A toy brand wants a cheap flying toy for families with children from about eight years up. It is a quadcopter that looks like a twin-fin fighter jet, sold as a set with a one-handed remote and a USB charger. Beginners will fly it indoors and in calm air outside, and will hit walls, furniture and people. The outside should therefore be soft, and the body should reach a wall before the propellers do. The aircraft must hold its height without constant attention. Families should be able to change a broken propeller or a worn battery at home with what is in the box.

Cost matters more than anything except safety. A contract toy moulder will make about 100,000 sets a year. It has no steam supply for its moulds, and final assembly is by hand with simple jigs and drivers.

| Target or limit | Value |
|---|---|
| Aircraft, over everything | within 280 × 210 × 50 mm |
| Flying mass | 65 g at most |
| Flight supply | 3.7 V nominal |
| Hovering time on one charge | 5 min at least |
| Hard landing | 3 N upward on any one landing point, no damage |
| Control range in the open | 25 m at least |
| Remote, over everything | within 155 × 50 × 65 mm, worked by one hand |
| Remote supply | AAA cells (10.5 × 44.5 mm) |
| Charging | from a USB type A port |
| Battery access (EN IEC 62115) | only with a tool; the fastener stays on its door |

---

## What 65 g and 3.7 V allow

Mass decides most of this design, because small rotors at 3.7 V lift little. I want lift of at least 1.3 times the weight, so that the aircraft can climb and still correct a tilt. The other load cases are 3 N upward on one landing point, a collision from the side, and a propeller that is blocked while its motor is powered.

## Fitting four rotors into a jet

| Choice | Taken | Also weighed | Why it loses |
|---|---|---|---|
| Rotor layout | plus: nose, tail and both wings | X | To clear a 29 × 50 mm centre bay with 4 mm walls, the 46 mm openings must sit 38 mm out each way. The front pair's centres then lie only 7 mm inside the swept leading edge, so about a third of each opening is outside the wing. |
| Body | foam on a plastic frame | hollow ABS shell | About 140 cm² of plan in two 1 mm skins weighs 29 g, against 19 g for foam. The aircraft would weigh about 70 g, and it would be hard. |
| Remote | one stick and keys | two sticks | One thumb cannot hold two sticks. Take-off and turning are short commands, and the stick centres itself while the thumb is away. |

The rotors stand 53 mm fore and aft of the centre and 45 mm to each side. Opposite rotors turn the same way. Nose against tail gives pitch, wing against wing gives roll, and one pair against the other gives yaw, so nothing on the wings or fins has to move. A barometer on the flight board holds height.

## Rotors and motors

The propellers are 41 mm across in 46 mm openings, which leaves 2.5 mm at the tips. Each is pressed straight onto a 7 × 20 mm coreless brushed motor. A gear stage would add two gears and a shaft to each of the four drives.

| Per rotor | Torque |
|---|---|
| Hovering at 59 g: 0.95 × 59/95 | 0.59 mN·m |
| Motor at 1.45 A: 0.7 mN·m/A × (1.45 − 0.08) | 0.96 mN·m, rated at 0.95 |
| At the 1.8 A limit | 1.2 mN·m |

This rests on an estimate, still to be tested, that four rotors lift 95 g with 3.7 V at the motors. The battery is held to 5 A. On a half-spent battery that leaves about 82 g, or 1.4 times the weight. Two sintered bushes in each motor carry the shaft.

Each motor's current is read through a shunt. A motor that stays at its limit for 0.2 s stops all four, which covers a blocked propeller. The remote's end key stops them too.

At the outer edge of the wing openings the blades turn only 1 to 2 mm above the wing's skin, where a finger laid on the wing would touch them. So the foam round all four openings rises into a rim, 3 mm wide, that stands 3 mm above the blades and keeps that finger off them. The rims weigh about 1 g together, which shortens a hovering time that has little to spare by about 3%.

## A frame that takes the landings

Foam cannot hold four motors in line, so one PA6 moulding does it: a 1 mm deck, four channel arms and four motor holders. Landing loads enter at soft feet on the holders and never pass through the foam.

The worst section is in the deck, about 16 mm from the centre, where the arm's walls run out under two ribs. The lever to the foot is 53 − 16 = 37 mm, so 3 N gives 111 N·mm. Ribs and walls together are 4.2 mm deep and 2.5 mm wide; with the deck's help the section modulus is about 8 mm³. That makes 14 MPa, about a third of what moist PA6 stands.

The foam is clamped between deck and cover. It is 10.1 mm thick in a gap of 9.5 mm, and the frame's posts, on which the cover stops, set that squeeze, not the screwdriver.

## Pieces, materials and processes

At 100,000 sets a year every plastic piece can pay for its own mould.

| Pieces | Material | Process | What it asks of the shape |
|---|---|---|---|
| Airframe | foam | weighed bead charge, fused in a closing mould | parting at the wing's edge, pockets open below |
| Cross frame | PA6 | injection moulding | channels open below, parting that steps with the arms |
| Cover, bay, doors, remote shells, keys, stick cap | ABS | injection moulding | draft on deep walls; two slides for the stick cap |
| Motor caps, propellers | PP | injection moulding | windows formed without slides; blade edges no thinner than 0.3 mm |
| Feet | TPE | injection moulding | a plain cup |
| Charger case | PC | injection moulding, ultrasonic welding | melting ridges |
| Boards | FR4 | etched and reflowed | – |
| Pads | foam | die cutting | flat outlines |
| Cell contacts and bridge | brass C260 | stamping | one thickness, 0.3 mm |
| Cell springs | spring steel | coiling | – |

Without steam the foam comes out at about 150 g/L, so 126 cm³ weighs 19 g. Steam-moulded polypropylene beads at 45 g/L would save 13 g. That is the first change to make if the maker ever gets steam.

Motors, battery, stick module, switches, connectors, lights, screws, inserts and screwdriver are bought.

## Leads, battery and aerials

Each motor's two 0.7 mm leads climb a slot in the holder, run along the arm's channel between pinching ribs, pass the deck and plug in on top of the board. The plugs carry 2.5 A against the 1.8 A limit.

The 300 mAh pouch lies under the deck, between two stops and beneath a foam pad. Its plug and the board's pigtail are long enough to come out through the door, so the battery can be unplugged and taken to the charger. Both aerials are 31 mm quarter waves that lead away from the boards, one into a pocket in the foam and one down into the remote's grip.

## A remote for one hand

The stick sits under the thumb, with five keys behind it and the stop key at the front end. Two AAA cells lie in the grip. Each battery door has one or two hooks and a necked M2 screw. The screw is driven once through a lip in the door, after which its neck turns free there and its thread cannot fall out.

## Assembly and service

1. Push the motors into the frame; add caps, feet and pads.
2. Screw on the tested board, plug in the motors, and screw on the bay.
3. Lower the airframe over the frame, then fit the cover with four screws.
4. Press on the propellers, couple the battery, lay it in and close the door.
5. Build the remote in its two shells and weld the charger's case round its board.

A propeller pulls off by hand, and four spares are in the box. The battery needs one screw and the screwdriver supplied. A motor takes longer, because cover and bay must come off to free its leads.

## Check against the brief

| Target | Verdict |
|---|---|
| Aircraft size | met: 253 × 188 × 44 mm |
| 65 g | not shown yet: 59 g by calculation without finger guards, and 19 g of that is foam at an estimated density; to be weighed |
| 3.7 V | met: one lithium-polymer cell |
| 5 min | to be tested: 0.3 Ah / 2.87 A is 6.3 min for the whole charge, 5.0 min for 80% of it; finger guards will shorten both |
| 3 N landing | met by calculation: 14 MPa at the worst section |
| 25 m range | to be tested |
| Remote size | met: 138 × 44 mm, under 58 mm high with the stick tilted; a child's one-handed reach to the end key is to be tested |
| AAA cells | met: two, side by side in a 21.8 mm box |
| USB type A | met: plug on the charger's board |
| Battery access | tool needed: met on both doors; the screws' hold in their lips is to be tested |
| Body meets a wall first | met from the side: at least 5 mm of foam outside every opening; whether foam and frame survive the blow is to be tested |
| Holds its height | to be tested |
| Simple jigs and drivers | open: the charger's case needs an ultrasonic welder and the inserts a hot tip; the moulder must confirm both, or screws must replace the weld, and inserts pressed in cold those melted in |
| Cost | not costed: pieces, moulds and hand work must be priced before release |

Weak spots, of which the last two stay open:
- Lift of 1.4 times the weight makes a gentle climber, and the foam's density is the reason.
- A fall from hand height can exceed 3 N. The frame yields at roughly 10 N on one foot. The buyer must say whether it has to survive such a fall; if so, the deck's ribs must grow.
- A finger pushed into an opening, from above or below, still meets the blades. The stall cut-off limits how long they push. Each opening needs a guard above and below that keeps a child's finger out. None is in the model yet, and its mass and the lift it costs must be worked out.

design.py (build123d, millimetres) builds the pieces and their assembly, and ends with product, the parts list, where each made piece names the folder of its shop programs. Its other words: bodies: what moves as one, the first standing still; joins: how the copies of a body hold; joints: a tree, each at 0 in the pose drawn; holds_by: the pair that keeps a setting, or hand, or load; followers: pushed along until they touch; cables: drawn only; order: each copy with the way it comes from, and how far; show: about six seconds of the product at work; beside: lies by the product; limbs: a latch, tab or flap that bends as part of its piece; yearly: how many are made in a year; spec: the ratings, loads, sizes and flows of such a product; drives: what moves each axis; balances: it walks, flies, swims or balances. Part 1 of 3:

FILE: design.py
"""Fighter-jet toy quadcopter with its one-handed remote, charger, screwdriver and spare propellers."""

import math
from bisect import bisect
from functools import cache
from itertools import accumulate

from build123d import *


ADD, CUT, KEEP = Mode.ADD, Mode.SUBTRACT, Mode.INTERSECT
DRAFT, FOAM_DRAFT = 1, 2
WALL = 1  # of the aircraft's mouldings
CRUSH, PLAY, GLUE_GAP = 0.2, 0.3, 0.2  # across: interference of crush ribs, play of slip fits and of bonded ones

# Rotors: name, place, bearing of the arm, sense seen from above (+1 anticlockwise), angle of the blades
WING_ARM, LONG_ARM = 45, 53
ROTORS = [("nose", (0, -LONG_ARM), -90, -1, -4), ("left", (WING_ARM, 0), 0, 1, 67),
          ("tail", (0, LONG_ARM), 90, -1, -42), ("right", (-WING_ARM, 0), 180, 1, -57)]
DUCT_D = 46
GUARD_W, GUARD_TOP = 3, 33  # the foam's rim round each opening stands above the blades

# Airframe: nose toward -y, its left wing toward +x; parted at the wing's edge
PARTING, WING_UNDER, EDGE_ROUND = 23.5, 21, 1.2
PLANFORM = [(7, -98.5, 2), (25.5, -82, 4), (28.5, -53, 8), (88, -12.5, 2), (88, 26.5, 2), (35.5, 50, 2), (57.5, 65, 3), (57.5, 90, 3),
            (22, 86, 20), (12, 86, 1), (8, 90.5, 2)]  # x, y, corner radius
BACK_X = (0, 11, 22, 33, 46, 68, 95)
BACK = [(-104, 27, 26, 25, 25, 25, 25, 25),  # y, then the height of the back at each BACK_X
        (-80, 31.5, 30, 26.5, 25, 25, 25, 25),
        (-55, 33.5, 32.5, 29, 26, 25.5, 25.5, 25.5),
        (-30, 33.5, 32.5, 30, 27.5, 26.5, 25.5, 25.5),
        (-5, 33, 32.5, 30, 28, 27, 26, 25.5),
        (20, 32.5, 32, 30, 28, 27, 26, 25.5),
        (45, 30.5, 30, 28.5, 27, 26, 25.5, 25.5),
        (70, 27, 27, 26.5, 26.5, 26, 25.5, 25.5),
        (95, 25.5, 25.5, 25.5, 25.5, 25.5, 25.5, 25.5)]
# Lofted bodies: y, half width, bottom, widest line, top, fullness
NOSE = [(-147, 5.6, 19, PARTING, 28, 2), (-131, 8.7, 16.5, PARTING, 31, 2), (-114, 10.3, 15, PARTING, 32.5, 2),
        (-98, 11.2, 14, PARTING, 33, 2), (-84, 10, 14, PARTING, 34, 2), (-68, 7, 15, PARTING, 34, 2)]
NOSE_TIP = 6
CANOPY = [(-131, 3.9, 25, 29, 33.5, 2), (-120, 6, 25, 29, 36.5, 2), (-104, 7, 25, 29, 38, 2), (-92, 6.2, 25, 29, 37.3, 2), (-85, 4.8, 25, 29, 36, 2)]
CANOPY_END = 7
BELLY = [(-88, 9, 17, 22, 23, 2.5), (-72, 23, 14, 22, 23, 3), (-52, 27.5, 10, 22, 23, 3.5), (-28, 28, 7.5, 22, 23, 4.5),
         (26, 28, 7.5, 22, 23, 4.5), (55, 27.5, 11, 22, 23, 4), (74, 23, 13.5, 22, 23, 3.5), (84, 18, 17.5, 22, 23, 3)]
TRUNK_X, TRUNK_W = 31, 18  # intake trunks under the wing roots
TRUNK = [(-43, 22), (-41.5, 10), (30, 10), (46, 22)]
POD_X, POD_R = 87.3, 4.3
POD_TIP, POD_FULL, POD_END, POD_RINGS = -26, -15, 34, (-4, 13)
POD_FIN_REACH, POD_FIN_T, POD_FIN_FROM = 6.5, 3, 19
NOZZLE_X, NOZZLE_R = 10, 7.2
NOZZLE_FROM, NOZZLE_STEP = 66, 88
PETALS = [(NOZZLE_STEP, 6.9), (95, 6.7), (100, 5.5)]  # y, radius
FIN_X, FIN_T = 28.5, 8
FIN = [(22, 25), (24, 33), (39, 41), (63, 43.5), (71, 25)]
LINE_W, LINE_DEEP = 1, 0.5
PANEL_LINES = [[(38, 42), (38, 33), (76, 17)], [(76, 25), (76, -15.5), (31, -45.5), (29, -34)], [(78.5, 23), (81.5, 19)], [(66, -14), (70.5, -19)],
               [(36.5, 74), (36.5, 60)], [(50, 83), (50, 71), (40, 63)], [(50, 77), (54, 69)], [(24.5, -65), (22, -81)],
               [(13, -74), (13, -90)], [(11, -24), (11, -34)], [(11, 24), (11, 34)], [(14, 21.5), (23, 21.5)]]
FOAM_PLAY = 0.3  # round the plastic pieces
FOAM_SQUEEZE = 0.6  # under the cover
# The foam is hollowed from below to walls of 4: each pocket's plan and the height of its roof
NOSE_POCKETS = [([(3.2, -133, 3), (6.3, -100, 0), (5.5, -82, 3)], 27.5), ([(2, -122, 1.8), (3.6, -104, 0), (3.2, -88, 2.5)], 32.5)]
NOZZLE_POCKET, NOZZLE_POCKET_TOP = (5.4, 15, 2.5, (NOZZLE_X, 87)), 26
CHIN_POCKET, CHIN_POCKET_TOP = [(9, -72), (19, -66), (19, -79), (11, -86), (9, -86)], 23
BELLY_POCKET = [(9, -31), (22, -47), (36, -37), (36, 38), (24, 49), (9, 31)]
BELLY_ROOF, FOAM_WALL = [(9, 27.5), (38, 22.8)], 4  # x, z
HATCH_W, HATCH_L = 25.2, 47.8  # the way through the foam

# Thread-forming screws: diameter and length
SMALL_SCREW, LARGE_SCREW = (1.4, 5), (2, 8)
PILOT = 0.8  # of the diameter
SMALL_CLEAR, LARGE_CLEAR, BOSS_D = 1.7, 2.3, 3.2

# Cover
COVER_W, COVER_L, COVER_R = 29, 50, 2.5
COVER_SEAT, COVER_EDGE = 30, 32.3
CROWN = [(11.8, 32), (8.5, 34.1), (0, 35)]
POST_X, POST_Y = 10.4, 21.8
POSTS = [(sx * POST_X, sy * POST_Y) for sx in (1, -1) for sy in (1, -1)]
POST_TOP = 30.4
WELL_D, WELL_FLOOR = 3, POST_TOP + WALL

# Cross frame
DECK_TOP, DECK_UNDER = 20.5, 19.5
RIM_TOP, RIB_TOP = 22.5, 23.5
ARM_W, ARM_DEEP, ARM_DROP = 4.6, 4.2, 3.2
ARM_KINK = (13, 9.5)  # from the motor's axis
ARM_WEB = (8, 7)  # the arm's walls run down beside the holder: their reach from its axis, and their foot
ARM_LOW, ARM_UNDER = DECK_TOP - ARM_DROP, DECK_TOP - ARM_DEEP
CHANNEL_W, GRIP_GAP, GRIPS = 2.1, 1.2, (7, 16, 25)  # pairs of ribs pinch the leads in the channel, so far from the motor's axis
RIB_X, RIB_W = (ARM_W + CHANNEL_W) / 4, (ARM_W - CHANNEL_W) / 2  # the ribs on the deck stand on the arms' walls
RIB_FULL, RIB_LOW = (6, 14), (9, 17)  # along the wing arms and the long arms: where the ribs begin and end their fall to the rim
WING_ROOT = [(0, 16.9), (10.2, 16.9), (13, ARM_UNDER)]  # lower edge of the wing arms' walls, which run through under the deck
LONG_ROOT = [(14, DECK_UNDER), (21, ARM_UNDER)]  # the long arms' walls run out under their ribs
LEAD_SLOT = 4.4  # in the deck between the ribs; a motor's plug passes it edgewise
HOLDER_D, HOLDER_SLOT_W, HOLDER_SLOT_TOP = 8.8, 1.6, 11
HOLDER_FOOT, LEDGE_D = 1.3, 5.8
HOLDER_END = HOLDER_D / 2 - (ARM_LOW - HOLDER_FOOT) * math.tan(math.radians(0.6))  # its radius there
FOOT_D, FOOT_H, FOOT_GRIP = 10.2, 5, 0.3
LUG_W, LUG_REACH = 1.6, 5.05

# Motor 720, its cap and the propeller
MOTOR_D, MOTOR_L, MOTOR_Z = 7, 20, 4.3
SHAFT_D, SHAFT_OUT = 1, 5
MOTOR_TOP = MOTOR_Z + MOTOR_L
CAP_D, CAP_ROOF, CAP_SKIRT = 9, 0.9, DECK_TOP + PLAY
CLIP_W, CLIP_IN, CLIP_OUT, CLIP_END, CLIP_GAP = 4, 4.5, 5.4, 15.7, 2
HUB_D, HUB_H, HUB_Z = 3.4, 4.4, 25.8
BORE_DEEP = MOTOR_TOP + SHAFT_OUT - HUB_Z
BORE_D, BORE_FLATS = 1.06, 0.9  # three flats grip the shaft and give way into the corners between them
PROP_PITCH, ROOT_ANGLE = 24, 24
BLADE = [(1, 2.2), (2.5, 2.7), (4.5, 4.6), (7, 6.3), (10, 7.3), (13, 7.6), (16, 7), (18.5, 5.4), (20, 3.1), (20.5, 1.2)]  # radius, chord
# The blade's section: half chords toward the leading edge, thickness; the edges are as thin as PP fills
AEROFOIL = [(-1, 0.3), (-0.8, 0.62), (-0.45, 0.8), (0.1, 0.86), (0.6, 0.85), (0.88, 0.7), (1, 0.4)]
CAMBER, BLADE_ROOT = 0.05, (1.4, 7)  # the root is so much thicker, out to that radius
PIP_D, PIP_H, PIP_BLADE, PIP_ARM = 1, 0.3, 7, 16  # pips mark the anticlockwise propellers, and the arms that take them

# Flight board: the motors' sockets on top, under the cover; lights and power switch reach down from it to the belly
BOARD_W, BOARD_L, BOARD_T, BOARD_Z = 23, 46.4, 0.8, 26.5
BOARD_TOP = BOARD_Z + BOARD_T
BOARD_CORNER = [(8.45, -BOARD_L / 2, 0.5), (8.45, -21.05, 0.5), (9.8, -19.7, 0.5), (BOARD_W / 2, -19.7, 0.5)]  # clears a post
BOARD_SCREWS, BOARD_PEGS, BOARD_RESTS = [(8.6, -15), (-8.6, 15)], [(8.8, -7), (-8.8, 7)], [(8.8, 7), (-8.8, -7)]
PEG_D, PEG_HOLE = 1.1, 1.4
# A motor's leads, along its arm: the socket's place, its offset to the side, and the middles of the two bends of their slack
WING_LEADS, LONG_LEADS = dict(socket=6.6, side=0, low=8.5, high=9.3), dict(socket=16.4, side=-1.5, low=17, high=20.6)
LEAD_D, LEAD_BEND, POWER_LEAD_D, POWER_BEND = 0.7, 2.25, 1, 3.1  # AWG 28 and 24
NOTCH_W, NOTCH_AT = 2.8, 0.9  # in the board's edge, beyond the upper bend's middle
PIGTAIL, PIGTAIL_WINDOW = (7, 14.2, 90), (5, 6.4)  # where the battery socket's leads are soldered in; the socket passes the deck there
MOTOR_PLUG = dict(w=4.2, back=1.98, front=2.52, h=1.65, pitch=1.2)  # Molex Pico-EZmate 78171-0002 and 78172-0002
SMALL_PLUG = dict(w=4.25, t=3.2, h=4.2, head=1, pitch=1.25, pin=0.4, hole=0.6)  # 1.25 mm wire-to-board
POWER_PLUG = dict(w=5.9, t=4.5, h=6, head=2, pitch=2, pin=0.5, hole=0.8)  # JST PH 2.0, plus on pin 1
PLUG_GRIP, PIN_L = 0.04, 2.2
LIGHTS, LED_D, LED_SPACER, LED_PITCH = [(-5.5, -20.2), (5.5, 20.2)], 3, (4, 13), 2.54
SWITCH_AT, SWITCH_W, SWITCH_BODY, SWITCH_H, SWITCH_STEM, SWITCH_PITCH = (-4.4, 20.1), 6, 3.6, 19, 3.5, 6.5
BAROMETER, AERIAL, AERIAL_TURN, AERIAL_L = (-7, -11.6), (-10.2, 10), 140, 31  # a quarter wave
SENSOR_CAP, DAMPER, BATTERY_PAD = (6, 6, 4), (7, 10, 4), (14, 10, 4)  # all of one open-cell foam, squeezed by a quarter
SENSOR_SEAT = BOARD_TOP + 0.95 + 0.75 * SENSOR_CAP[2]  # the cover presses the foam on the barometer's port

# Both battery doors have a captive M2 screw. It is driven once through the door's lip, and then its neck turns free there;
# undone, its thread lies in a slot below the brass insert, so that the door can slide
CAPTIVE_D, CAPTIVE_NECK, CAPTIVE_THREAD, CAPTIVE_HEAD = 2, 1.4, 2.6, (3.5, 1.3)
LIP_HOLE, LIP_T, PARK, INSERT_D, INSERT_L = 1.65, 1.2, 2.8, 3, 3
CAPTIVE_L = LIP_T + PARK + CAPTIVE_THREAD
HOOK_W, HOOK_REACH, HOOK_GAP = 7, 1, 0.2
DOOR_SLIDE = HOOK_REACH + 0.1

# Battery bay
BAY_Z = 8.5
BAY_FLOOR = BAY_Z + WALL
BAY_SCREWS = [POSTS[0], POSTS[3]]
BATTERY_W, BATTERY_L, BATTERY_T, BATTERY_Y, BATTERY_PAD_Y = 20, 26, 8, -4, -8
BATTERY_ENDS = (BATTERY_Y - BATTERY_L / 2 - 0.5, BATTERY_Y + BATTERY_L / 2 + 0.5)
STOP_T, STOP_Z = 1.2, (15, 10)  # the front stop stands on the floor, the rear one hangs from the deck
COUPLING = (-5, 13.8, BAY_Z + POWER_PLUG["t"] / 2)  # the battery's plug and socket lie with all their leads behind the rear stop
OPENING_W, OPENING_Y = 23.5, (BATTERY_ENDS[0], 17)
DOOR_T, DOOR_LAP, DOOR_SCREW, VENTS = LIP_T, 1, (0, -21), [(x, BATTERY_Y) for x in (-5, 0, 5)]
DOOR_HOOKS = (7.5, 10.5)  # one each side of the coupling

# Remote, about the middle of its oval, the end key forward; levels are z, near end, far end, half width, fullness
REMOTE_AT = (111, 37.3)
SHELL, SEAM = 1.6, 34
RIM = (SEAM, -67, 67, 22, 2.4)
UPPER = [RIM, (36, -66, 66, 21.5, 2.4), (38, -63.5, 60, 20.3, 2.4), (40, -59, 46, 18.5, 2.4), (42, -52, 31, 16, 2.4),
         (44, -41, 16, 12, 2.3), (45.3, -26, -5, 6, 2.2)]
LOWER = [(0, -39, 54, 13.6, 3.4), (1.2, -41.5, 56.5, 14.7, 3.2), (4, -44.5, 59, 15.4, 3), (10, -50, 61.5, 15.9, 2.8), (18, -56.5, 63.5, 16.4, 2.67),
         (25, -62, 64.8, 16.9, 2.58), (28.5, -64.5, 65.7, 18.9, 2.5), (31.5, -66.2, 66.5, 21.2, 2.42), RIM]
FACE_LINE = (-56.5, 64, 19.6, 2.4)
STICK_Y, PIVOT_Z, STICK_TILT = -16, 33.9, 25
RING_R, RING_TOP, DISH_R, DISH_HOLE, DISH_Z = 17, 46, 13.6, 9.5, 42
DOME_R, NECK_D, PAD_D, PAD_TOP, PAD_T = 11.3, 6.6, 15, 56.5, 3
SKIRT_ANGLE = 80  # from the top of the dome
STUD_D, STUD_RINGS = 1.5, [(2.3, 4), (5.4, 9)]
KEYS_Y, KEY_IN, KEY_OUT, KEY_GAP, CENTRE_KEY_D = 18.5, 5.6, 11.5, 1.8, 7.6
CENTRE_KEY_TOP, CENTRE_KEY_DOME = 44.4, 0.6
KEY_ANGLES, KEY_PROUD, KEY_TRAVEL = (0, 90, 180, 270), 1, 0.25
LAMP_Y, LAMP_HOLE = -38, 2.6
END_KEY_W, END_KEY_H, END_KEY_Z, END_KEY_TIP = 11.4, 4.6, 31.3, -70.5

# Inside the remote
STEM_D, STEM_FLAT, STEM_TOP = 4, 1.5, 52
LIP = (2.15, 3.2)  # inside the rim
KEY_PLATE, KEY_FRAME, KEY_PITCH = 35, (16.6, 18.2), 8.5
KEY_RING = Location((0, KEYS_Y, 0), 45)  # the ring's own axes lie in the gaps between its keys
KEY_PEGS = [(17.5, 0), (0, 17.5), (-17.5, 0), (0, -17.5)]
KEY_PEG_D, HUB_UNDER, PLUNGER_D, LEAF_W = 1.6, 39.5, 2.2, 2
KEY_FREE, PLUNGER_GAP = 0.4, 0.15  # a loose key's room to back away from its switch; the air under a key on a leaf
KEY_FLANGE = HUB_UNDER - KEY_FREE - 1
KEY_LIP, KEY_LIP_TOP = 3.7, KEY_FLANGE - 0.8  # the ring's keys reach in so far under the centre key's flange
OVERTRAVEL = 0.5  # of the end key, from its switch's click to its stop: more than shell, board and switch scatter together
TACT_W, TACT_BODY, TACT_H = 4.5, 2.8, 3.8
TACTS = [(0, KEYS_Y, 0), *[(KEY_PITCH * round(math.cos(math.radians(a))), KEYS_Y + KEY_PITCH * round(math.sin(math.radians(a))), a + 90)
                           for a in KEY_ANGLES]]
END_KEY_STOP, END_SWITCH_Y = -60.5, -56.5
END_SWITCH_PINS, END_SWITCH_LEGS = ([(side * x, END_SWITCH_Y + y) for side in (1, -1)] for x, y in ((2.25, 2.6), (3.5, 5.1)))
RC_BOARD_T, RC_BOARD_Z = 1.6, 25.4
RC_BOARD_TOP = RC_BOARD_Z + RC_BOARD_T
END_SWITCH_Z, END_BUTTON_D = RC_BOARD_TOP + 4, 3.5
RC_BOARD = [(4, -56.8, 1), (11.8, -38, 2), (12.5, -25, 0), (12.5, 36, 2), (8, 48, 1)]
RC_SCREWS, RC_HOLE = [(0, -32), (0, 43)], 3.8
RC_RESTS = [(sx * 10, y) for sx in (1, -1) for y in (-10, 27)]
RC_PEGS, RC_PEG_D, RC_PEG_HOLE = RC_RESTS[1:3], 1.5, 1.7
RC_SOCKET, RC_AERIAL = (0, 34, 180), (-7.4, -37)
STICK_LEGS = [(sx * 5, sy * 5) for sx in (1, -1) for sy in (1, -1)]
STICK_PINS = [*[(7.5, v) for v in (-2.5, 0, 2.5)], *[(v, 7.5) for v in (-2.5, 0, 2.5)]]
CELL_D, CELL_L, CELL_X, CELL_Y, CELL_Z = 10.3, 44.3, 5.5, 5, 6.8  # AAA, IEC LR03
BOX_W, BOX_L, BOX_ROOF, BOX_WALL = 21.8, 49.5, 12.2, 1.3
LID_W, LID_Y, LID_T, LID_SCREW, LID_WELL = 23.8, (-24, 37.5), 1.4, (0, 34.2), 3
STRIP_T, CONTACT_W, CONTACT_Z = 0.3, 9, (1.9, BOX_ROOF)
SLOT_W, SLOT_T, BARB, BARB_Z = 9.4, 0.8, 0.55, 9.5
DIMPLE_D, DIMPLE_H = 2.2, 1  # meets a cell's plus, or centres a spring
SPRING_D, SPRING_WIRE, SPRING_COILS, SPRING_FREE = 5.2, 0.4, 3, 7.5  # 2.4 to 3.1 N on cells of 43.5 to 44.5
SPRING_L = BOX_L - CELL_L - 2 * STRIP_T - DIMPLE_H
TAB_W, TAB_TOP, TAB_HOLE = 2.6, 16.5, 1

# Charger, along +x to its plug
CHARGER_AT, CHARGER_TURN = (138.7, -57.5), 11.5
CASE_L, CASE_W, CASE_H, CASE_WALL, CASE_NOSE = 33.5, 16, 9, 1.05, (4, 3.2)
USB_W, USB_H, USB_OUT, USB_L = 12, 4.5, 13, 18.8  # USB type A plug, CNC Tech 1001-011-01101; pin 1, 5 V, lies toward +y
USB_LUG_X = USB_OUT - USB_L + 1
USB_PINS, USB_SLOT, USB_PEG_HOLE = (3.5, 1, -1, -3.5), (2.5, 0.9), 1.1
USB_LUGS, USB_PEGS = ([(USB_LUG_X, side * y) for side in (1, -1)] for y in (5.7, 2.3))
CH_SOCKET_L, CH_SOCKET_H, CH_SOCKET_MOUTH = 7.6, 4.8, -34  # JST S2B-PH-K
CH_SOCKET_PIN = CH_SOCKET_MOUTH + 6.25
CH_BOARD = [(-1.2, 6.8, 0.5), (-26.2, 6.8, 0.5), (-26.2, 3, 0.5), (-32.25, 3, 0.5)]  # a tongue carries the socket
CH_BOARD_T, CH_BOARD_TOP, CH_TAILS = 0.8, 2.9, 0.8  # the joints have 1 of room under the board
CH_RESTS, CH_PLAY = [(x, y) for x in (-11, -23) for y in (5.5, -5.5)], 0.1
CH_OVER = CASE_H - CH_BOARD_TOP - CH_PLAY  # from the lid's back to the ends of its pins
SHELL_SILLS, LID_SILLS = (CH_BOARD_TOP - CH_PLAY,) * 2, (CH_OVER - USB_H, CH_OVER - CH_SOCKET_H)  # of the notches for plug and socket
CASE_PEG, WELD_RIDGE = (-28.4, 5.1), 0.3

# Screwdriver and spare propellers
DRIVER_AT, DRIVER_TURN = (79.5, -91.8), 9.6
HANDLE_D, HANDLE_L, DRIVER_L, BLADE_D = 6.5, 47.5, 81, 2
SPARES_A = [(128, -123.4, 3), (111, -137, 6)]
SPARES_B = [(160.7, -95.7, 4), (137.5, -110, -3)]


def prism(sketch, z0, z1, draft=DRAFT, mode=ADD):
    """Extrudes a plan from height z0 to z1, up or down. It narrows on its way by the draft; a negative draft widens it."""
    solids = []
    for face in sketch.faces():
        start, end = z0, z1
        if draft < 0:
            face, start, end = Face(face.outer_wire().offset_2d(lean(z1 - z0, -draft), Kind.INTERSECTION)), z1, z0
        face, rise = face if face.normal_at().Z > 0 else -face, (0, 0, abs(end - start))
        solid = Solid.extrude_taper(face, rise, abs(draft)) if draft else Solid.extrude(face, rise)
        solids.append((solid if end > start else solid.mirror(Plane.XY)).moved(Location((0, 0, start))))
    add(solids, mode=mode)


def turned(points, at=(0, 0), mode=ADD):
    """Revolves a profile (radius, z) about the upright through at."""
    revolve(outline(points, Plane((*at, 0), (1, 0, 0), (0, -1, 0))), Axis((*at, 0), (0, 0, 1)), mode=mode)


def pilots(screw, places, mouth, way):
    """Pilot holes with a lead-in, for thread-forming screws that enter at height mouth, upward (way 1) or downward (-1)."""
    d, length = screw
    r = round(PILOT * d, 1) / 2
    for place in places:
        turned([(0, mouth), (r + 0.2, mouth), (r, mouth + way * 0.3), (r - lean(length), mouth + way * length),
                (0, mouth + way * length)], place, CUT)


def peg(d, place, z0, z1):
    """An upright locating peg with a lead-in."""
    turned([(0, z0), (d / 2, z0), (d / 2, z1 - 0.4), (d / 2 - 0.3, z1), (0, z1)], place)


def insert_seat(place, face, slide):
    """Above the face on which a door closes: the slot that a captive screw's thread rests in, and the hole for its insert."""
    wide, floor = CAPTIVE_D + PLAY, face + PARK
    prism(oblongs(wide, wide + abs(slide), 0.8, (place[0], place[1] + slide / 2)), face, floor, DRAFT, CUT)
    turned([(0, floor), (INSERT_D / 2 - 0.1, floor), (INSERT_D / 2 - 0.05, floor + INSERT_L), (0, floor + INSERT_L)], place, CUT)


def circles(d, *places):
    with BuildSketch(mode=Mode.PRIVATE) as plan:
        with Locations(*(places or [(0, 0)])):
            Circle(d / 2)
    return plan.sketch


def oblongs(w, l, r, *places):
    with BuildSketch(mode=Mode.PRIVATE) as plan:
        with Locations(*(places or [(0, 0)])):
            RectangleRounded(w, l, r) if r else Rectangle(w, l)
    return plan.sketch


def outline(points, plane=Plane.XY):
    """A polygon through (u, v) or (u, v, corner radius)."""
    with BuildSketch(plane, mode=Mode.PRIVATE) as plan:
        Polygon(*[p[:2] for p in points], align=None)
        for u, v, r in (p for p in points if len(p) > 2 and p[2]):
            fillet(plan.vertices().sort_by_distance((u, v, 0))[0], r)
    return plan.sketch


def both_sides(half):
    return [*half, *[(-p[0], *p[1:]) for p in reversed(half)]]


def lean(height, draft=DRAFT):
    return abs(height) * math.tan(math.radians(draft))


def hull_section(y, half, low, mid, high, n):
    """A section across y, widest at mid; n = 2 is an ellipse, more is fuller. Both halves lean in by the foam's draft."""
    edges = []
    for rise in (high - mid, low - mid):
        slope = min(lean(rise, FOAM_DRAFT), half / 2)
        turns = [k * math.pi / 400 for k in range(401)]
        ups = [abs(math.sin(t)) ** (2 / n) if 0 < k < 400 else 0 for k, t in enumerate(turns)]
        fine = [Vector((half - slope * u) * math.copysign(abs(math.cos(t)) ** (2 / n), math.cos(t)), y, mid + rise * u) for t, u in zip(turns, ups)]
        run = [0, *accumulate((b - a).length for a, b in zip(fine, fine[1:]))]
        spots = [(bisect(run, s := run[-1] * k / 12) - 1, s) for k in range(1, 12)]
        points = [fine[0], *(fine[i] + (fine[i + 1] - fine[i]) * ((s - run[i]) / (run[i + 1] - run[i])) for i, s in spots), fine[-1]]
        ways = [Vector(-slope, 0, way * rise).normalized() * (run[-1] / 12) for way in (1, -1)]
        edges.append(Edge.make_spline(points, ways, parameters=list(range(13)), scale=False))
    return Wire(edges)


def evenly(rows, count):
    """Rows at even steps, on curves through the given ones that never overshoot them."""
    steps = [math.hypot(b[0] - a[0], max(abs(v - u) for u, v in zip(a[1:], b[1:]))) for a, b in zip(rows, rows[1:])]
    rates = [[(v - u) / h for u, v in zip(a, b)] for a, b, h in zip(rows, rows[1:], steps)]
    slopes = [rates[0], *([2 * p * q / (p + q) if p * q > 0 else 0 for p, q in zip(a, b)] for a, b in zip(rates, rates[1:])), rates[-1]]
    out = []
    for i in range(count):
        s, k = i * sum(steps) / (count - 1), 0
        while k < len(steps) - 1 and s > steps[k]:
            s, k = s - steps[k], k + 1
        t, h = s / steps[k], steps[k]
        out.append([(1 + 2 * t) * (1 - t) ** 2 * a + t * (1 - t) ** 2 * h * p + t * t * (3 - 2 * t) * b + t * t * (t - 1) * h * q
                    for a, b, p, q in zip(rows[k], rows[k + 1], slopes[k], slopes[k + 1])])
    return out


def hull(rows, front=0, rear=0, count=26):
    """A smooth body along y through rows; front and rear are the depths of domes beyond the end rows."""
    def dome(row, depth):
        y, half, low, mid, high, n = row
        return [(y + depth * math.sqrt(1 - f * f), half * f, mid + (low - mid) * f, mid, mid + (high - mid) * f, n)
                for f in (0.15, 0.4, 0.65, 0.85) if depth]
    return Solid.make_loft([hull_section(*r) for r in evenly([*dome(rows[0], -front), *rows, *dome(rows[-1], rear)[::-1]], count)])


def oval(z, near, far, half, n):
    """A closed outline of the remote at height z."""
    def power(v):
        return math.copysign(abs(v) ** (2 / n), v) if abs(v) > 1e-9 else 0
    fine = [Vector(half * power(math.sin(k * math.pi / 200)), (far + near) / 2 + (far - near) / 2 * power(math.cos(k * math.pi / 200)), z)
            for k in range(401)]
    run = [0, *accumulate(math.hypot((b.X - a.X) / half, 2 * (b.Y - a.Y) / (far - near)) for a, b in zip(fine, fine[1:]))]
    spots = [(bisect(run, s := run[-1] * k / 24) - 1, s) for k in range(24)]
    points = [fine[i] + (fine[i + 1] - fine[i]) * ((s - run[i]) / (run[i + 1] - run[i])) for i, s in spots]
    return Wire([Edge.make_spline(points, periodic=True, parameters=list(range(25)))])


# ---------------------------------------------------------------- aircraft

@cache
def back(sunk=0):
    """All that lies under the crowned back of fuselage, wings and tailplane."""
    wires = []
    for y, *heights in BACK:
        crest = [(x, y, z - sunk) for x, z in zip(BACK_X, heights)]
        crest = [(-x, y, z) for x, y, z in crest[:0:-1]] + crest
        corners = [crest[-1], (BACK_X[-1], y, WING_UNDER), (-BACK_X[-1], y, WING_UNDER), crest[0]]
        wires.append(Wire([Edge.make_spline([Vector(p) for p in crest], parameters=[p[0] for p in crest]),
                           *(Edge.make_line(a, b) for a, b in zip(corners, corners[1:]))]))
    return Solid.make_loft(wires)


def petals(y, r):
    """A nozzle's section: V-grooves part its petals, above and below."""
    points = []
    for a in range(15, 360, 30):
        groove = a % 180 not in (15, 165)
        for turn, deep in ((-6, 0), (0, 0.07), (6, 0)) if groove else ((0, 0),):
            points.append((NOZZLE_X + r * (1 - deep) * math.cos(math.radians(a + turn)), y,
                           PARTING + r * (1 - deep) * math.sin(math.radians(a + turn))))
        if a % 180 == 165:
            points.append((NOZZLE_X + r * math.cos(math.radians(a + 15)), y, PARTING))
    return Face(Wire.make_polygon(points))


def pod():
    """The missile on the left wing tip, with its rings and cross of fins."""
    with BuildPart(mode=Mode.PRIVATE) as missile:
        with BuildSketch(Plane.XY.offset(PARTING)):
            with BuildLine():
                flank = [(POD_X + POD_R, POD_FULL)]
                for y in POD_RINGS:
                    flank += [(POD_X + POD_R, y - LINE_W / 2), (POD_X + POD_R - 0.3, y), (POD_X + POD_R, y + LINE_W / 2)]
                Polyline(*flank, (POD_X + POD_R, POD_END - 6), (POD_X + POD_R - 1.5, POD_END), (POD_X, POD_END), (POD_X, POD_TIP))
                Spline((POD_X, POD_TIP), (POD_X + 0.75 * POD_R, POD_TIP + 4), flank[0], tangents=[(1, 0), (0, 1)])
            make_face()
        revolve(axis=Axis((POD_X, 0, PARTING), (0, 1, 0)))
        blade = both_sides([(3, POD_FIN_FROM), (POD_FIN_REACH, POD_FIN_FROM + 5, 2), (POD_FIN_REACH, POD_END - 1, 1.5)])
        for across, normal in (((1, 0, 0), (0, 0, 1)), ((0, 0, 1), (-1, 0, 0))):
            extrude(outline(blade, Plane((POD_X, 0, PARTING), across, normal)), amount=POD_FIN_T / 2, both=True)
    return missile.part


def drafted_blade(profile, x, thick, root, radius):
    """A fin or trunk: a side profile (y, z), thick at the height root and thinner away from it, its free edges rounded."""
    far = max((z for _, z in profile), key=lambda z: abs(z - root))
    far += math.copysign(1, far - root)
    with BuildPart(mode=Mode.PRIVATE) as blade:
        extrude(outline(profile, Plane.YZ.offset(x)), amount=thick, both=True)
        prism(oblongs(thick, 200, 0, (x, 0)), root, far, FOAM_DRAFT, KEEP)
        fillet([e for e in blade.edges() if abs(e.center().Z - root) > 0.1], radius)
    return blade.part


@cache
def make_airframe():
    with BuildPart() as left:  # the left-hand fittings, mirrored below
        add(pod())
        add(drafted_blade(FIN, FIN_X, FIN_T, FIN[0][1], 1))
        add(drafted_blade(TRUNK, TRUNK_X, TRUNK_W, TRUNK[0][1], 2))
        with BuildSketch(Plane.XZ.offset(-NOZZLE_FROM)):
            with Locations((NOZZLE_X, PARTING)):
                Circle(NOZZLE_R)
        extrude(amount=NOZZLE_FROM - NOZZLE_STEP)
        loft([petals(y, r) for y, r in PETALS], ruled=True)
    with BuildPart() as lines:
        with BuildSketch(Plane.XY.offset(PARTING)):
            for line in PANEL_LINES:
                for (x0, y0), (x1, y1) in zip(line, line[1:]):
                    with Locations(Location(((x0 + x1) / 2, (y0 + y1) / 2), math.degrees(math.atan2(y1 - y0, x1 - x0)))):
                        SlotCenterToCenter(math.hypot(x1 - x0, y1 - y0), LINE_W)
            mirror(about=Plane.YZ)
        extrude(amount=12)
        add(back(LINE_DEEP), mode=CUT)
    with BuildPart() as pockets:  # in the belly, between the ducts
        prism(outline(BELLY_POCKET), BELLY_ROOF[0][1], 5, -FOAM_DRAFT)
        extrude(outline([(0, BELLY_ROOF[0][1]), *BELLY_ROOF, (BELLY_ROOF[1][0], 0), (0, 0)], Plane.XZ), amount=LONG_ARM, both=True, mode=KEEP)
        prism(oblongs(HATCH_W + 2 * FOAM_WALL, HATCH_L + 2 * FOAM_WALL, FOAM_WALL), DECK_TOP, COVER_SEAT, -FOAM_DRAFT, CUT)
        prism(outline(CHIN_POCKET), CHIN_POCKET_TOP, 5, -FOAM_DRAFT)
        prism(circles(DUCT_D + 2 * FOAM_WALL - 0.6, *[r[1] for r in ROTORS]), 5, COVER_SEAT, -FOAM_DRAFT / 2, CUT)
        prism(oblongs(*NOZZLE_POCKET), NOZZLE_POCKET_TOP, 5, -FOAM_DRAFT)
    with BuildPart() as airframe:
        plan = outline(both_sides(PLANFORM))
        prism(plan, PARTING, CROWN[-1][1], FOAM_DRAFT)
        prism(plan, PARTING, WING_UNDER - 0.5, 12)
        add(back(), mode=KEEP)
        fillet([e for e in airframe.edges() if e.bounding_box().min.Z > PARTING + 0.5], EDGE_ROUND)
        add(lines.part, mode=CUT)
        add([hull(NOSE, front=NOSE_TIP), hull(CANOPY, CANOPY_END, CANOPY_END), hull(BELLY)])
        add([left.part, left.part.mirror(Plane.YZ)])
        prism(circles(DUCT_D + 2 * GUARD_W, *[r[1] for r in ROTORS]), PARTING, GUARD_TOP, FOAM_DRAFT)  # rims, opened by the ducts
        for _, place, *_ in ROTORS:
            prism(circles(DUCT_D, place), PARTING, 45, -FOAM_DRAFT / 2, CUT)
            prism(circles(DUCT_D, place), PARTING, 0, -FOAM_DRAFT / 2, CUT)
        seat = oblongs(COVER_W + 2 * FOAM_PLAY, COVER_L + 2 * FOAM_PLAY, COVER_R + FOAM_PLAY)
        prism(seat, COVER_SEAT + FOAM_SQUEEZE, 40, -FOAM_DRAFT, CUT)
        prism(seat, DECK_TOP, 0, -DRAFT, CUT)
        prism(oblongs(HATCH_W, HATCH_L, 2), COVER_SEAT + FOAM_SQUEEZE, DECK_TOP, -DRAFT, CUT)
        for corners, roof in NOSE_POCKETS:
            prism(outline(both_sides(corners)), roof, 10, -FOAM_DRAFT, CUT)
        prism(oblongs(13, 2.4, 0, (6.5, 0)).moved(Location(AERIAL, AERIAL_TURN)), BOARD_Z - 1.3, 10, -FOAM_DRAFT, CUT)  # the aerial's way out
        add([pockets.part, pockets.part.mirror(Plane.YZ)], mode=CUT)
        slot = ARM_W + 2 * FOAM_PLAY  # the arms come in from below
        prism(oblongs(2 * WING_ARM, slot, 0), DECK_TOP, 0, -FOAM_DRAFT, CUT)
        prism(oblongs(slot, 2 * LONG_ARM, 0), DECK_TOP, 0, -FOAM_DRAFT, CUT)
    return airframe.part


def crown(inset):
    """The cover's arch, as a section across y."""
    points = [(x - inset * x / CROWN[0][0] * 0.8, z - inset * (1 - 0.2 * x / CROWN[0][0])) for x, z in CROWN]
    points += [(-x, z) for x, z in points[-2::-1]]
    with BuildSketch(Plane.XZ, mode=Mode.PRIVATE) as arch:
        with BuildLine():
            Spline(*points)
            Polyline(points[-1], (points[-1][0], COVER_SEAT), (points[0][0], COVER_SEAT), points[0])
        make_face()
    return arch.sketch


def make_cover():
    with BuildPart() as room:
        extrude(crown(WALL + 0.1), amount=COVER_L / 2, both=True)
        plan = oblongs(COVER_W - 2 * WALL, COVER_L - 2 * WALL - 0.6, COVER_R - WALL)
        prism(plan, COVER_SEAT, 36, 3, KEEP)
        prism(plan, COVER_SEAT, COVER_EDGE - WALL, 3)
        prism(oblongs(8, 8, 2, *[(x + math.copysign(1.5, x), y + math.copysign(1.5, y)) for x, y in POSTS]), COVER_SEAT, 36, -DRAFT, CUT)
    with BuildPart() as flange:
        prism(oblongs(COVER_W, COVER_L, COVER_R), COVER_SEAT, COVER_EDGE, 3)
        fillet(flange.edges().group_by(Axis.Z)[-1], 0.5)
    with BuildPart() as seat:  # one of the two presses the barometer's foam, whichever way round the cover goes on
        places = [BAROMETER, tuple(-v for v in BAROMETER)]
        prism(circles(4.6, *places), SENSOR_SEAT, 36, -DRAFT)
        prism(circles(2.4, *places), SENSOR_SEAT, 36, DRAFT, CUT)
        extrude(crown(WALL / 2), amount=COVER_L / 2, both=True, mode=KEEP)
    with BuildPart() as cover:
        extrude(crown(0), amount=COVER_L / 2, both=True)
        prism(oblongs(COVER_W, COVER_L - 0.6, 0), COVER_SEAT, 36, 3, KEEP)
        add(flange.part)
        add(room.part, mode=CUT)
        add(seat.part)
        prism(circles(WELL_D, *POSTS), WELL_FLOOR, 36, -DRAFT, CUT)
        prism(circles(SMALL_CLEAR, *POSTS), POST_TOP, WELL_FLOOR, 0, CUT)
        prism(circles(BOSS_D + PLAY, *POSTS), POST_TOP, COVER_SEAT, -15, CUT)
    return cover.part


def leads_of(place):
    return WING_LEADS if place[0] else LONG_LEADS


def arm(reach, root):
    """An arm along +x with its slotted motor holder: a channel, open below, that steps down toward the motor."""
    def top(sunk):
        return [(reach - ARM_KINK[0] - 0.4 * sunk, DECK_TOP - sunk), (reach - ARM_KINK[1] - 0.4 * sunk, ARM_LOW - sunk), (reach, ARM_LOW - sunk)]
    r, seat, tip, (web, web_foot) = HOLDER_D / 2, MOTOR_D / 2 + 0.05, (MOTOR_D - CRUSH) / 2, ARM_WEB
    with BuildPart(mode=Mode.PRIVATE) as channel:
        extrude(outline([(0, DECK_UNDER), *top(DECK_TOP - DECK_UNDER), (reach, 0), (0, 0)], Plane.XZ), amount=ARM_W, both=True)
        prism(oblongs(4 * reach, CHANNEL_W, 0), DECK_TOP, 0, -0.6, KEEP)
        grips = [(reach - x, side * (GRIP_GAP + 1.2) / 2) for x in GRIPS for side in (1, -1)]
        prism(circles(1.2, *grips), DECK_TOP, 0, 0.6, CUT)
    with BuildPart(mode=Mode.PRIVATE) as beam:
        under = [*root, *top(ARM_DEEP)[:2], (reach - web - 0.4, ARM_LOW - ARM_DEEP), (reach - web, web_foot), (reach, web_foot)]
        extrude(outline([(root[0][0], DECK_TOP), *top(0), *under[::-1]], Plane.XZ), amount=ARM_W, both=True)
        prism(oblongs(4 * reach, ARM_W, 0), DECK_TOP, 0, 0.6, KEEP)
        turned([(0, HOLDER_FOOT), (HOLDER_END - 0.3, HOLDER_FOOT), (HOLDER_END, HOLDER_FOOT + 0.3), (r, ARM_LOW),
                (r - lean(ARM_DROP, 0.6), DECK_TOP), (0, DECK_TOP)], (reach, 0))
        lugs = both_sides([(LUG_REACH, ARM_LOW), (LUG_REACH, ARM_LOW + 0.5), (r - 0.3, DECK_TOP - 0.3)])
        extrude(outline(lugs, Plane.YZ.offset(reach)), amount=LUG_W / 2, both=True)
        prism(circles(LEDGE_D, (reach, 0)), MOTOR_Z, HOLDER_FOOT, -0.6, CUT)
        prism(circles(2 * seat, (reach, 0)), MOTOR_Z, DECK_TOP, -0.6, CUT)
        for turn in range(45, 360, 90):  # crush ribs grip the can along straight crests; their flanks and the bore have draft
            loft([Location((reach, 0, z), turn) * outline(both_sides([(crest, tip), (crest + 0.35, seat + 0.3)]))
                  for z, crest in ((MOTOR_Z, 0.22), (DECK_TOP - 0.3, 0.04))], ruled=True)
        turned([(0, DECK_TOP - 1.5), (tip - 0.05, DECK_TOP - 1.5), (seat + 0.2, DECK_TOP), (0, DECK_TOP)], (reach, 0), CUT)
        for size in ((HOLDER_SLOT_W, 2 * HOLDER_D, 0, (reach, 0)), (HOLDER_D, HOLDER_SLOT_W, 0, (reach + r, 0))):
            prism(oblongs(*size), HOLDER_SLOT_TOP, 0, -0.6, CUT)
        add(channel.part, mode=CUT)
    return beam.part


@cache
def make_frame():
    rim = (HATCH_W - FOAM_PLAY, HATCH_L - FOAM_PLAY)
    with BuildPart() as ribs:  # from rim to rim, in line with the arms' walls
        for turn, span, full, low in zip((0, 90), rim, RIB_FULL, RIB_LOW):
            with BuildPart(mode=Mode.PRIVATE) as pair:
                prism(oblongs(span - 0.6, RIB_W, 0, (0, RIB_X), (0, -RIB_X)), DECK_TOP, RIB_TOP, 0.6)
                crest = both_sides([(span, DECK_TOP), (span, RIM_TOP), (low, RIM_TOP), (full, RIB_TOP)])
                extrude(outline(crest, Plane.XZ), amount=ARM_W, both=True, mode=KEEP)
            add(pair.part.rotate(Axis.Z, turn))
    with BuildPart() as frame:
        prism(oblongs(COVER_W, COVER_L, COVER_R), DECK_TOP, DECK_UNDER)
        prism(oblongs(*rim, 2), DECK_TOP, RIM_TOP, 2)
        prism(oblongs(rim[0] - 2.6, rim[1] - 2.6, 0.7), DECK_TOP, RIM_TOP, -2, CUT)
        add(ribs.part)
        arms = {reach: arm(reach, root) for reach, root in ((WING_ARM, WING_ROOT), (LONG_ARM, LONG_ROOT))}
        for _, place, bearing, sense, _ in ROTORS:
            reach, turn = math.hypot(*place), Location((0, 0), bearing)
            add(turn * arms[reach])
            slot = oblongs(LEAD_SLOT, CHANNEL_W - 0.1, 0.9, (leads_of(place)["low"] - LEAD_SLOT / 2, 0))
            prism(slot.moved(turn), DECK_UNDER, DECK_TOP, 0, CUT)
            if sense > 0:
                prism(circles(PIP_D, (reach - PIP_ARM, 0)).moved(turn), DECK_TOP, DECK_TOP + PIP_H, 20)
        # The deck guides the lights and the switch's stem toward their holes in the bay
        prism(oblongs(*PIGTAIL_WINDOW, 0.8, (PIGTAIL[0], COUPLING[1])), DECK_UNDER, DECK_TOP, 0, CUT)
        prism(circles(LED_SPACER[0] + PLAY, *LIGHTS), DECK_UNDER, DECK_TOP, 0, CUT)
        prism(circles(SWITCH_STEM + PLAY, SWITCH_AT), DECK_UNDER, DECK_TOP, 0, CUT)
        # Posts for the cover and the bay; bosses, rests and pegs for the board
        prism(circles(BOSS_D, *POSTS), POST_TOP, DECK_TOP, -DRAFT)
        prism(circles(BOSS_D, *BAY_SCREWS), BAY_FLOOR, DECK_UNDER, -DRAFT)
        prism(circles(BOSS_D, *BOARD_SCREWS), BOARD_Z, DECK_TOP, -DRAFT)
        prism(circles(2.2, *BOARD_PEGS, *BOARD_RESTS), BOARD_Z, DECK_TOP, -DRAFT)
        for place in BOARD_PEGS:
            peg(PEG_D, place, BOARD_Z, BOARD_TOP + 0.6)
        pilots(SMALL_SCREW, POSTS, POST_TOP, -1)
        pilots(SMALL_SCREW, BAY_SCREWS, BAY_FLOOR, 1)
        pilots(SMALL_SCREW, BOARD_SCREWS, BOARD_Z, -1)
        # The battery's rear stop, which also keeps the leads off the pouch
        prism(oblongs(10, STOP_T, 0, (0, BATTERY_ENDS[1] + STOP_T / 2)), DECK_UNDER, STOP_Z[1], 0.6)
    return frame.part


def make_cap():
    """Holds the motor down; its two stirrups snap over the holder's lugs."""
    r, top = CAP_D / 2, MOTOR_TOP + CAP_ROOF
    with BuildPart() as stirrup:
        extrude(outline([(CLIP_IN + 0.3, CLIP_END), (CLIP_OUT, CLIP_END), (CLIP_OUT - 0.12, top - 2.6), (r - 0.2, top - 1.4),
                         (r - 1, top - 1.4), (r - 1, CAP_SKIRT),
                         (CLIP_IN - 0.05, CAP_SKIRT), (CLIP_IN, CLIP_END + 0.5)], Plane.YZ), amount=CLIP_W, both=True)
        prism(oblongs(CLIP_W, 20, 0), CLIP_END, top, DRAFT, KEEP)
        prism(oblongs(CLIP_GAP, 20, 0), ARM_LOW - PLAY, top, -0.6, CUT)
    with BuildPart() as cap:
        turned([(0, CAP_SKIRT), (r, CAP_SKIRT), (r - 0.1, top, 1.3), (0, top)])
        add([stirrup.part, stirrup.part.mirror(Plane.XZ)])
        bore = MOTOR_D / 2 + 0.1
        turned([(0, CAP_SKIRT), (bore + 0.25, CAP_SKIRT), (bore + 0.05, CAP_SKIRT + 0.4), (bore, MOTOR_TOP), (1.3, MOTOR_TOP), (1.3, top),
                (0, top)], mode=CUT)
    return cap.part


def make_foot():
    """A soft cup, stretched over the holder's end; it closes the leads' slot there."""
    r, bore = FOOT_D / 2, HOLDER_END - FOOT_GRIP / 2
    with BuildPart() as foot:
        turned([(0, 0), (r - 0.1, 0, 1.5), (r, FOOT_H), (bore + 0.3, FOOT_H), (bore + 0.05, FOOT_H - 0.5), (bore, HOLDER_FOOT), (0, HOLDER_FOOT)])
    return foot.part


def blade_point(r, across, lift, sense):
    """A point of the blade's section at radius r: across the chord toward the leading edge, and above it."""
    angle = min(math.atan(PROP_PITCH / (2 * math.pi * r)), math.radians(ROOT_ANGLE))
    return Vector(r, sense * across * math.cos(angle), HUB_H / 2 + across * math.sin(angle) + lift)


def propeller(sense):
    sections = []
    for r, chord in evenly(BLADE, 14):
        stout = 1 + (BLADE_ROOT[0] - 1) * max(0, 1 - r / BLADE_ROOT[1])
        edges = [Edge.make_spline([blade_point(r, k * chord / 2, CAMBER * chord * (1 - k * k) + side * stout * t / 2, sense) for k, t in AEROFOIL[::side]],
                                  parameters=[side * k for k, _ in AEROFOIL[::side]]) for side in (1, -1)]
        sections.append(Wire([edges[0], Edge.make_line(edges[0] @ 1, edges[1] @ 0), edges[1], Edge.make_line(edges[1] @ 1, edges[0] @ 0)]))
    blade, r = Solid.make_loft(sections), HUB_D / 2
    with BuildSketch(mode=Mode.PRIVATE) as bore:
        Circle(BORE_D / 2)
        RegularPolygon(BORE_FLATS / 2, 3, major_radius=False, mode=KEEP)
    with BuildPart() as rotor:
        turned([(0, 0.5), (BORE_D / 2 + 0.15, 0), (r, 0), (r - 0.05, HUB_H, 0.7), (0, HUB_H)])
        prism(bore.sketch, 0, BORE_DEEP, 0, CUT)
        add([blade, blade.rotate(Axis.Z, 180)])
        if sense > 0:
            prism(circles(PIP_D, (PIP_BLADE, 0), (-PIP_BLADE, 0)), HUB_H / 2 + PIP_H, HUB_H / 2 - 1.5 * PIP_H, 10)
    return rotor.part


def make_propeller_a():
    return propeller(-1)


def make_propeller_b():
    return propeller(1)


def make_bay():
    with BuildPart() as room:
        prism(oblongs(COVER_W - 2 * WALL, COVER_L - 2 * WALL, COVER_R - WALL), DECK_UNDER, BAY_FLOOR)
        fillet(room.edges().group_by(Axis.Z)[0], 0.25)
    with BuildPart() as bay:
        prism(oblongs(COVER_W, COVER_L, COVER_R), DECK_UNDER, BAY_Z)
        fillet(bay.edges().group_by(Axis.Z)[0], 1.1)
        add(room.part, mode=CUT)
        prism(oblongs(2 * COVER_W, ARM_W + PLAY, 0), ARM_UNDER - PLAY, DECK_UNDER, -2, CUT)
        prism(oblongs(ARM_W + PLAY, 2 * COVER_L, 0), ARM_UNDER - PLAY, DECK_UNDER, -2, CUT)
        prism(oblongs(OPENING_W, OPENING_Y[1] - OPENING_Y[0], 1, (0, sum(OPENING_Y) / 2)), BAY_Z, BAY_FLOOR, 0, CUT)
        prism(circles(SMALL_CLEAR, *BAY_SCREWS), BAY_Z, BAY_FLOOR, 0, CUT)
        prism(oblongs(6.2, STOP_T, 0, (0, BATTERY_ENDS[0] - STOP_T / 2)), BAY_FLOOR, STOP_Z[0])
        near, far = 0.6 - COVER_L / 2, BATTERY_ENDS[0] - STOP_T / 2
        prism(oblongs(5.6, far - near, 0, (0, (far + near) / 2)), BAY_Z + PARK + INSERT_L, BAY_FLOOR - 0.1, -DRAFT)
        insert_seat(DOOR_SCREW, BAY_Z, -DOOR_SLIDE)
        for place, d in (*[(light, LED_D) for light in LIGHTS], (SWITCH_AT, SWITCH_STEM)):
            bore = (d + PLAY) / 2
            turned([(0, BAY_Z), (bore, BAY_Z), (bore, BAY_FLOOR - 0.3), (bore + 0.3, BAY_FLOOR), (0, BAY_FLOOR)], place, CUT)
    return bay.part


def make_door():
    """Vented, with two hooks, and two rails that centre the battery."""
    under, (near, far), (inner, outer) = BAY_Z - DOOR_T, OPENING_Y, DOOR_HOOKS
    half, edge, hook = OPENING_W / 2 + DOOR_LAP, far - HOOK_GAP, BAY_FLOOR + HOOK_GAP
    with BuildPart() as door:
        prism(outline(both_sides([(2.5, DOOR_SCREW[1] - 2.3, 2), (2.5, near - DOOR_LAP, 0.5), (half, near - DOOR_LAP, 1.5),
                                  (half, far + DOOR_LAP, 1.5), (outer + 0.3, far + DOOR_LAP), (outer + 0.3, edge), (inner - 0.3, edge),
                                  (inner - 0.3, far + DOOR_LAP)])), BAY_Z, under, 0)
        rail = OPENING_W / 2 - HOOK_GAP - DOOR_T / 2
        prism(oblongs(DOOR_T, BATTERY_L - 6, 0, (rail, BATTERY_Y), (-rail, BATTERY_Y)), BAY_Z, BAY_Z + 2.8, 0)
        claw = [(edge - DOOR_T, BAY_Z), (edge, BAY_Z), (edge, hook), (far + HOOK_REACH - 0.3, hook), (far + HOOK_REACH, hook + 0.25),
                (far + HOOK_REACH, hook + DOOR_T), (edge - DOOR_T, hook + DOOR_T)]
        for x in (inner, -outer):
            extrude(outline(claw, Plane.YZ.offset(x + (outer - inner) / 2)), amount=(outer - inner) / 2, both=True)
        prism(circles(LIP_HOLE, DOOR_SCREW), under, BAY_Z, 0, CUT)
        prism(oblongs(1.6, 16, 0.7, *VENTS), under, BAY_Z, 0, CUT)
    return door.part


def foam_pad(w, l, t):
    with BuildPart() as pad:
        prism(oblongs(w, l, 1), 0, t, 0)
    return pad.part


def make_sensor_cap():
    return foam_pad(*SENSOR_CAP)


def make_damping_pad():
    return foam_pad(*DAMPER)


def make_battery_pad():
    return foam_pad(*BATTERY_PAD)


def pins_of(x, y, turn, kind):
    """Where the two pins of a socket stand."""
    dx, dy = (kind["pitch"] / 2 * f(math.radians(turn)) for f in (math.cos, math.sin))
    return [(x - dx, y - dy), (x + dx, y + dy)]

def bare_board(plan, thick, holes):
    with BuildPart() as board:
        prism(plan, 0, thick, 0)
        for d, places in holes:
            prism(circles(d, *places), 0, thick, 0, CUT)
    return board.part


def motor_socket_at(place, bearing):
    """A motor's socket on the board: x, y and its turn, with the leads leaving toward its own -y."""
    x, y, _ = (Rot(0, 0, bearing) * Pos(leads_of(place)["socket"], leads_of(place)["side"])).position
    return x, y, bearing + 90


def make_flight_board():
    half = [*BOARD_CORNER, *[(x, -y, r) for x, y, r in BOARD_CORNER[::-1]]]
    with BuildSketch() as plan:
        add(outline(both_sides(half)))
        for _, place, bearing, *_ in ROTORS:  # the leads come up round the edge
            way = leads_of(place)
            add(oblongs(6, NOTCH_W, 0.8, (way["high"] + NOTCH_AT + 3, way["side"])).rotate(Axis.Z, bearing), mode=CUT)
    return bare_board(plan.sketch, BOARD_T, [
        (SMALL_CLEAR, BOARD_SCREWS), (PEG_HOLE, BOARD_PEGS), (POWER_PLUG["hole"], pins_of(*PIGTAIL, POWER_PLUG)), (SMALL_PLUG["hole"], [AERIAL]),
        (0.9, [p for light in LIGHTS for p in pins_of(*light, 0, dict(pitch=LED_PITCH))]), (1, pins_of(*SWITCH_AT, 0, dict(pitch=SWITCH_PITCH)))])


# ---------------------------------------------------------------- remote

@cache
def remote_top(raised=0):
    return Solid.make_loft([oval(z + raised, *rest) for z, *rest in evenly(UPPER, 16)])


@cache
def remote_top_room():
    levels = [(SEAM - 1, RIM[1] + SHELL, RIM[2] - SHELL, RIM[3] - SHELL, RIM[4])]
    for z, near, far, half, n in UPPER[1:]:
        flat = min(1, (z - SEAM) / 5)
        inset = SHELL * (1 - 0.6 * flat)
        levels.append((z - 0.9 * SHELL * flat, near + 1.3 * inset, far - 1.5 * inset, half - inset, n))
    return Solid.make_loft([oval(*level) for level in evenly(levels, 16)])


@cache
def remote_bottom(inset=0):
    """The grip, or with an inset the room inside it."""
    levels = []
    for z, near, far, half, n in LOWER:
        if z < 5:  # the floor and its round
            z = max(z, inset) + (0.8 * inset if z else 0)
        elif z == SEAM and inset:  # the room is open at the top
            z += 1
        flare = 1.3 if 26 < z < 30 else 1
        levels.append((z, near + 1.2 * inset, far - inset, half - flare * inset, n))
    return Solid.make_loft([oval(*level) for level in evenly(levels, 28)])


def rim_at(z, inset):
    _, near, far, half, n = RIM
    return oval(z, near + inset, far - inset, half - inset, n)


def band(near, far, half, n, width):
    """A strip that follows an oval of the remote."""
    return Face(oval(0, near, far, half, n), [oval(0, near + width, far - width, half - width, n)])


def sectors(inner, outer, gap):
    """The four keys round the centre key, in plan."""
    with BuildSketch(mode=Mode.PRIVATE) as plan:
        Circle(outer)
        Circle(inner, mode=CUT)
        for turn in (0, 90):
            Rectangle(3 * outer, gap, rotation=turn, mode=CUT)
        fillet(plan.vertices(), 0.6)
    return plan.sketch


@cache
def make_remote_upper():
    stick, keys = (0, STICK_Y), (0, KEYS_Y)
    with BuildPart() as seam_line:
        extrude(band(*FACE_LINE, 0.7).moved(Location((0, 0, SEAM + 1))), amount=15, dir=(0, 0, 1))
        add(remote_top(-0.35), mode=CUT)
    with BuildPart() as inside:  # bosses, pegs and the keys' guide, which end under the skin
        prism(circles(5, *RC_SCREWS), RC_BOARD_TOP, 48, -0.6)
        prism(circles(3, *KEY_PEGS).moved(KEY_RING), KEY_PLATE + WALL, 48, -DRAFT)
        prism(circles(KEY_PEG_D - GLUE_GAP, *KEY_PEGS).moved(KEY_RING), KEY_PLATE + WALL, KEY_PLATE - 1, 0)
        prism(circles(2 * KEY_OUT + 3, keys), HUB_UNDER, 48, -DRAFT)
        prism(circles(LAMP_HOLE + 2.2, (0, LAMP_Y)), HUB_UNDER, 48, -DRAFT)
        prism(circles(2, (0, END_KEY_STOP)), END_KEY_Z + END_KEY_H / 2 + 0.2, 48, -DRAFT)  # keeps the end key level
        add(Solid.make_box(60, 160, 30, Plane((-30, -80, SEAM + 2.5))).cut(remote_top(-0.8)), mode=CUT)
    with BuildPart() as spokes:
        prism(circles(2 * KEY_OUT + 0.4, keys), HUB_UNDER, 48, 0)
        add(remote_top(-1.1), mode=CUT)
    with BuildPart() as upper:
        add(remote_top())
        add(seam_line.part, mode=CUT)
        turned([(0, 39.5), (RING_R + 0.3, 39.5), (RING_R - 0.9, RING_TOP, 1.5), (0, RING_TOP)], stick)
        add(remote_top_room(), mode=CUT)
        turned([(0, DISH_Z - 1.2), (DISH_HOLE + 1.5, DISH_Z - 1.2), (DISH_R + 1.3, RING_TOP - 1.8), (0, RING_TOP - 1.8)], stick)
        add(inside.part)
        turned([(0, SEAM), (DISH_HOLE, SEAM), (DISH_HOLE, DISH_Z), (DISH_HOLE + 1.8, DISH_Z + 0.4, 3), (DISH_R, RING_TOP), (DISH_R, 50),
                (0, 50)], stick, CUT)
        add(spokes.part, mode=CUT)
        prism(sectors(KEY_IN - 0.4, KEY_OUT + 0.35, KEY_GAP - 0.75).moved(KEY_RING), HUB_UNDER, 48, -0.6, CUT)
        prism(circles(CENTRE_KEY_D + 0.4, keys), HUB_UNDER, 48, -0.6, CUT)
        prism(circles(LAMP_HOLE, (0, LAMP_Y)), HUB_UNDER, 48, -DRAFT, CUT)
        for place in RC_SCREWS:  # spigots with a lead-in
            r, tip = RC_HOLE / 2 - 0.1, RC_BOARD_Z + 0.2
            turned([(0, tip), (r - 0.35, tip), (r - 0.05, tip + 0.5), (r, RC_BOARD_TOP), (0, RC_BOARD_TOP)], place)
        pilots((LARGE_SCREW[0], 9), RC_SCREWS, RC_BOARD_Z + 0.2, 1)
    return upper.part
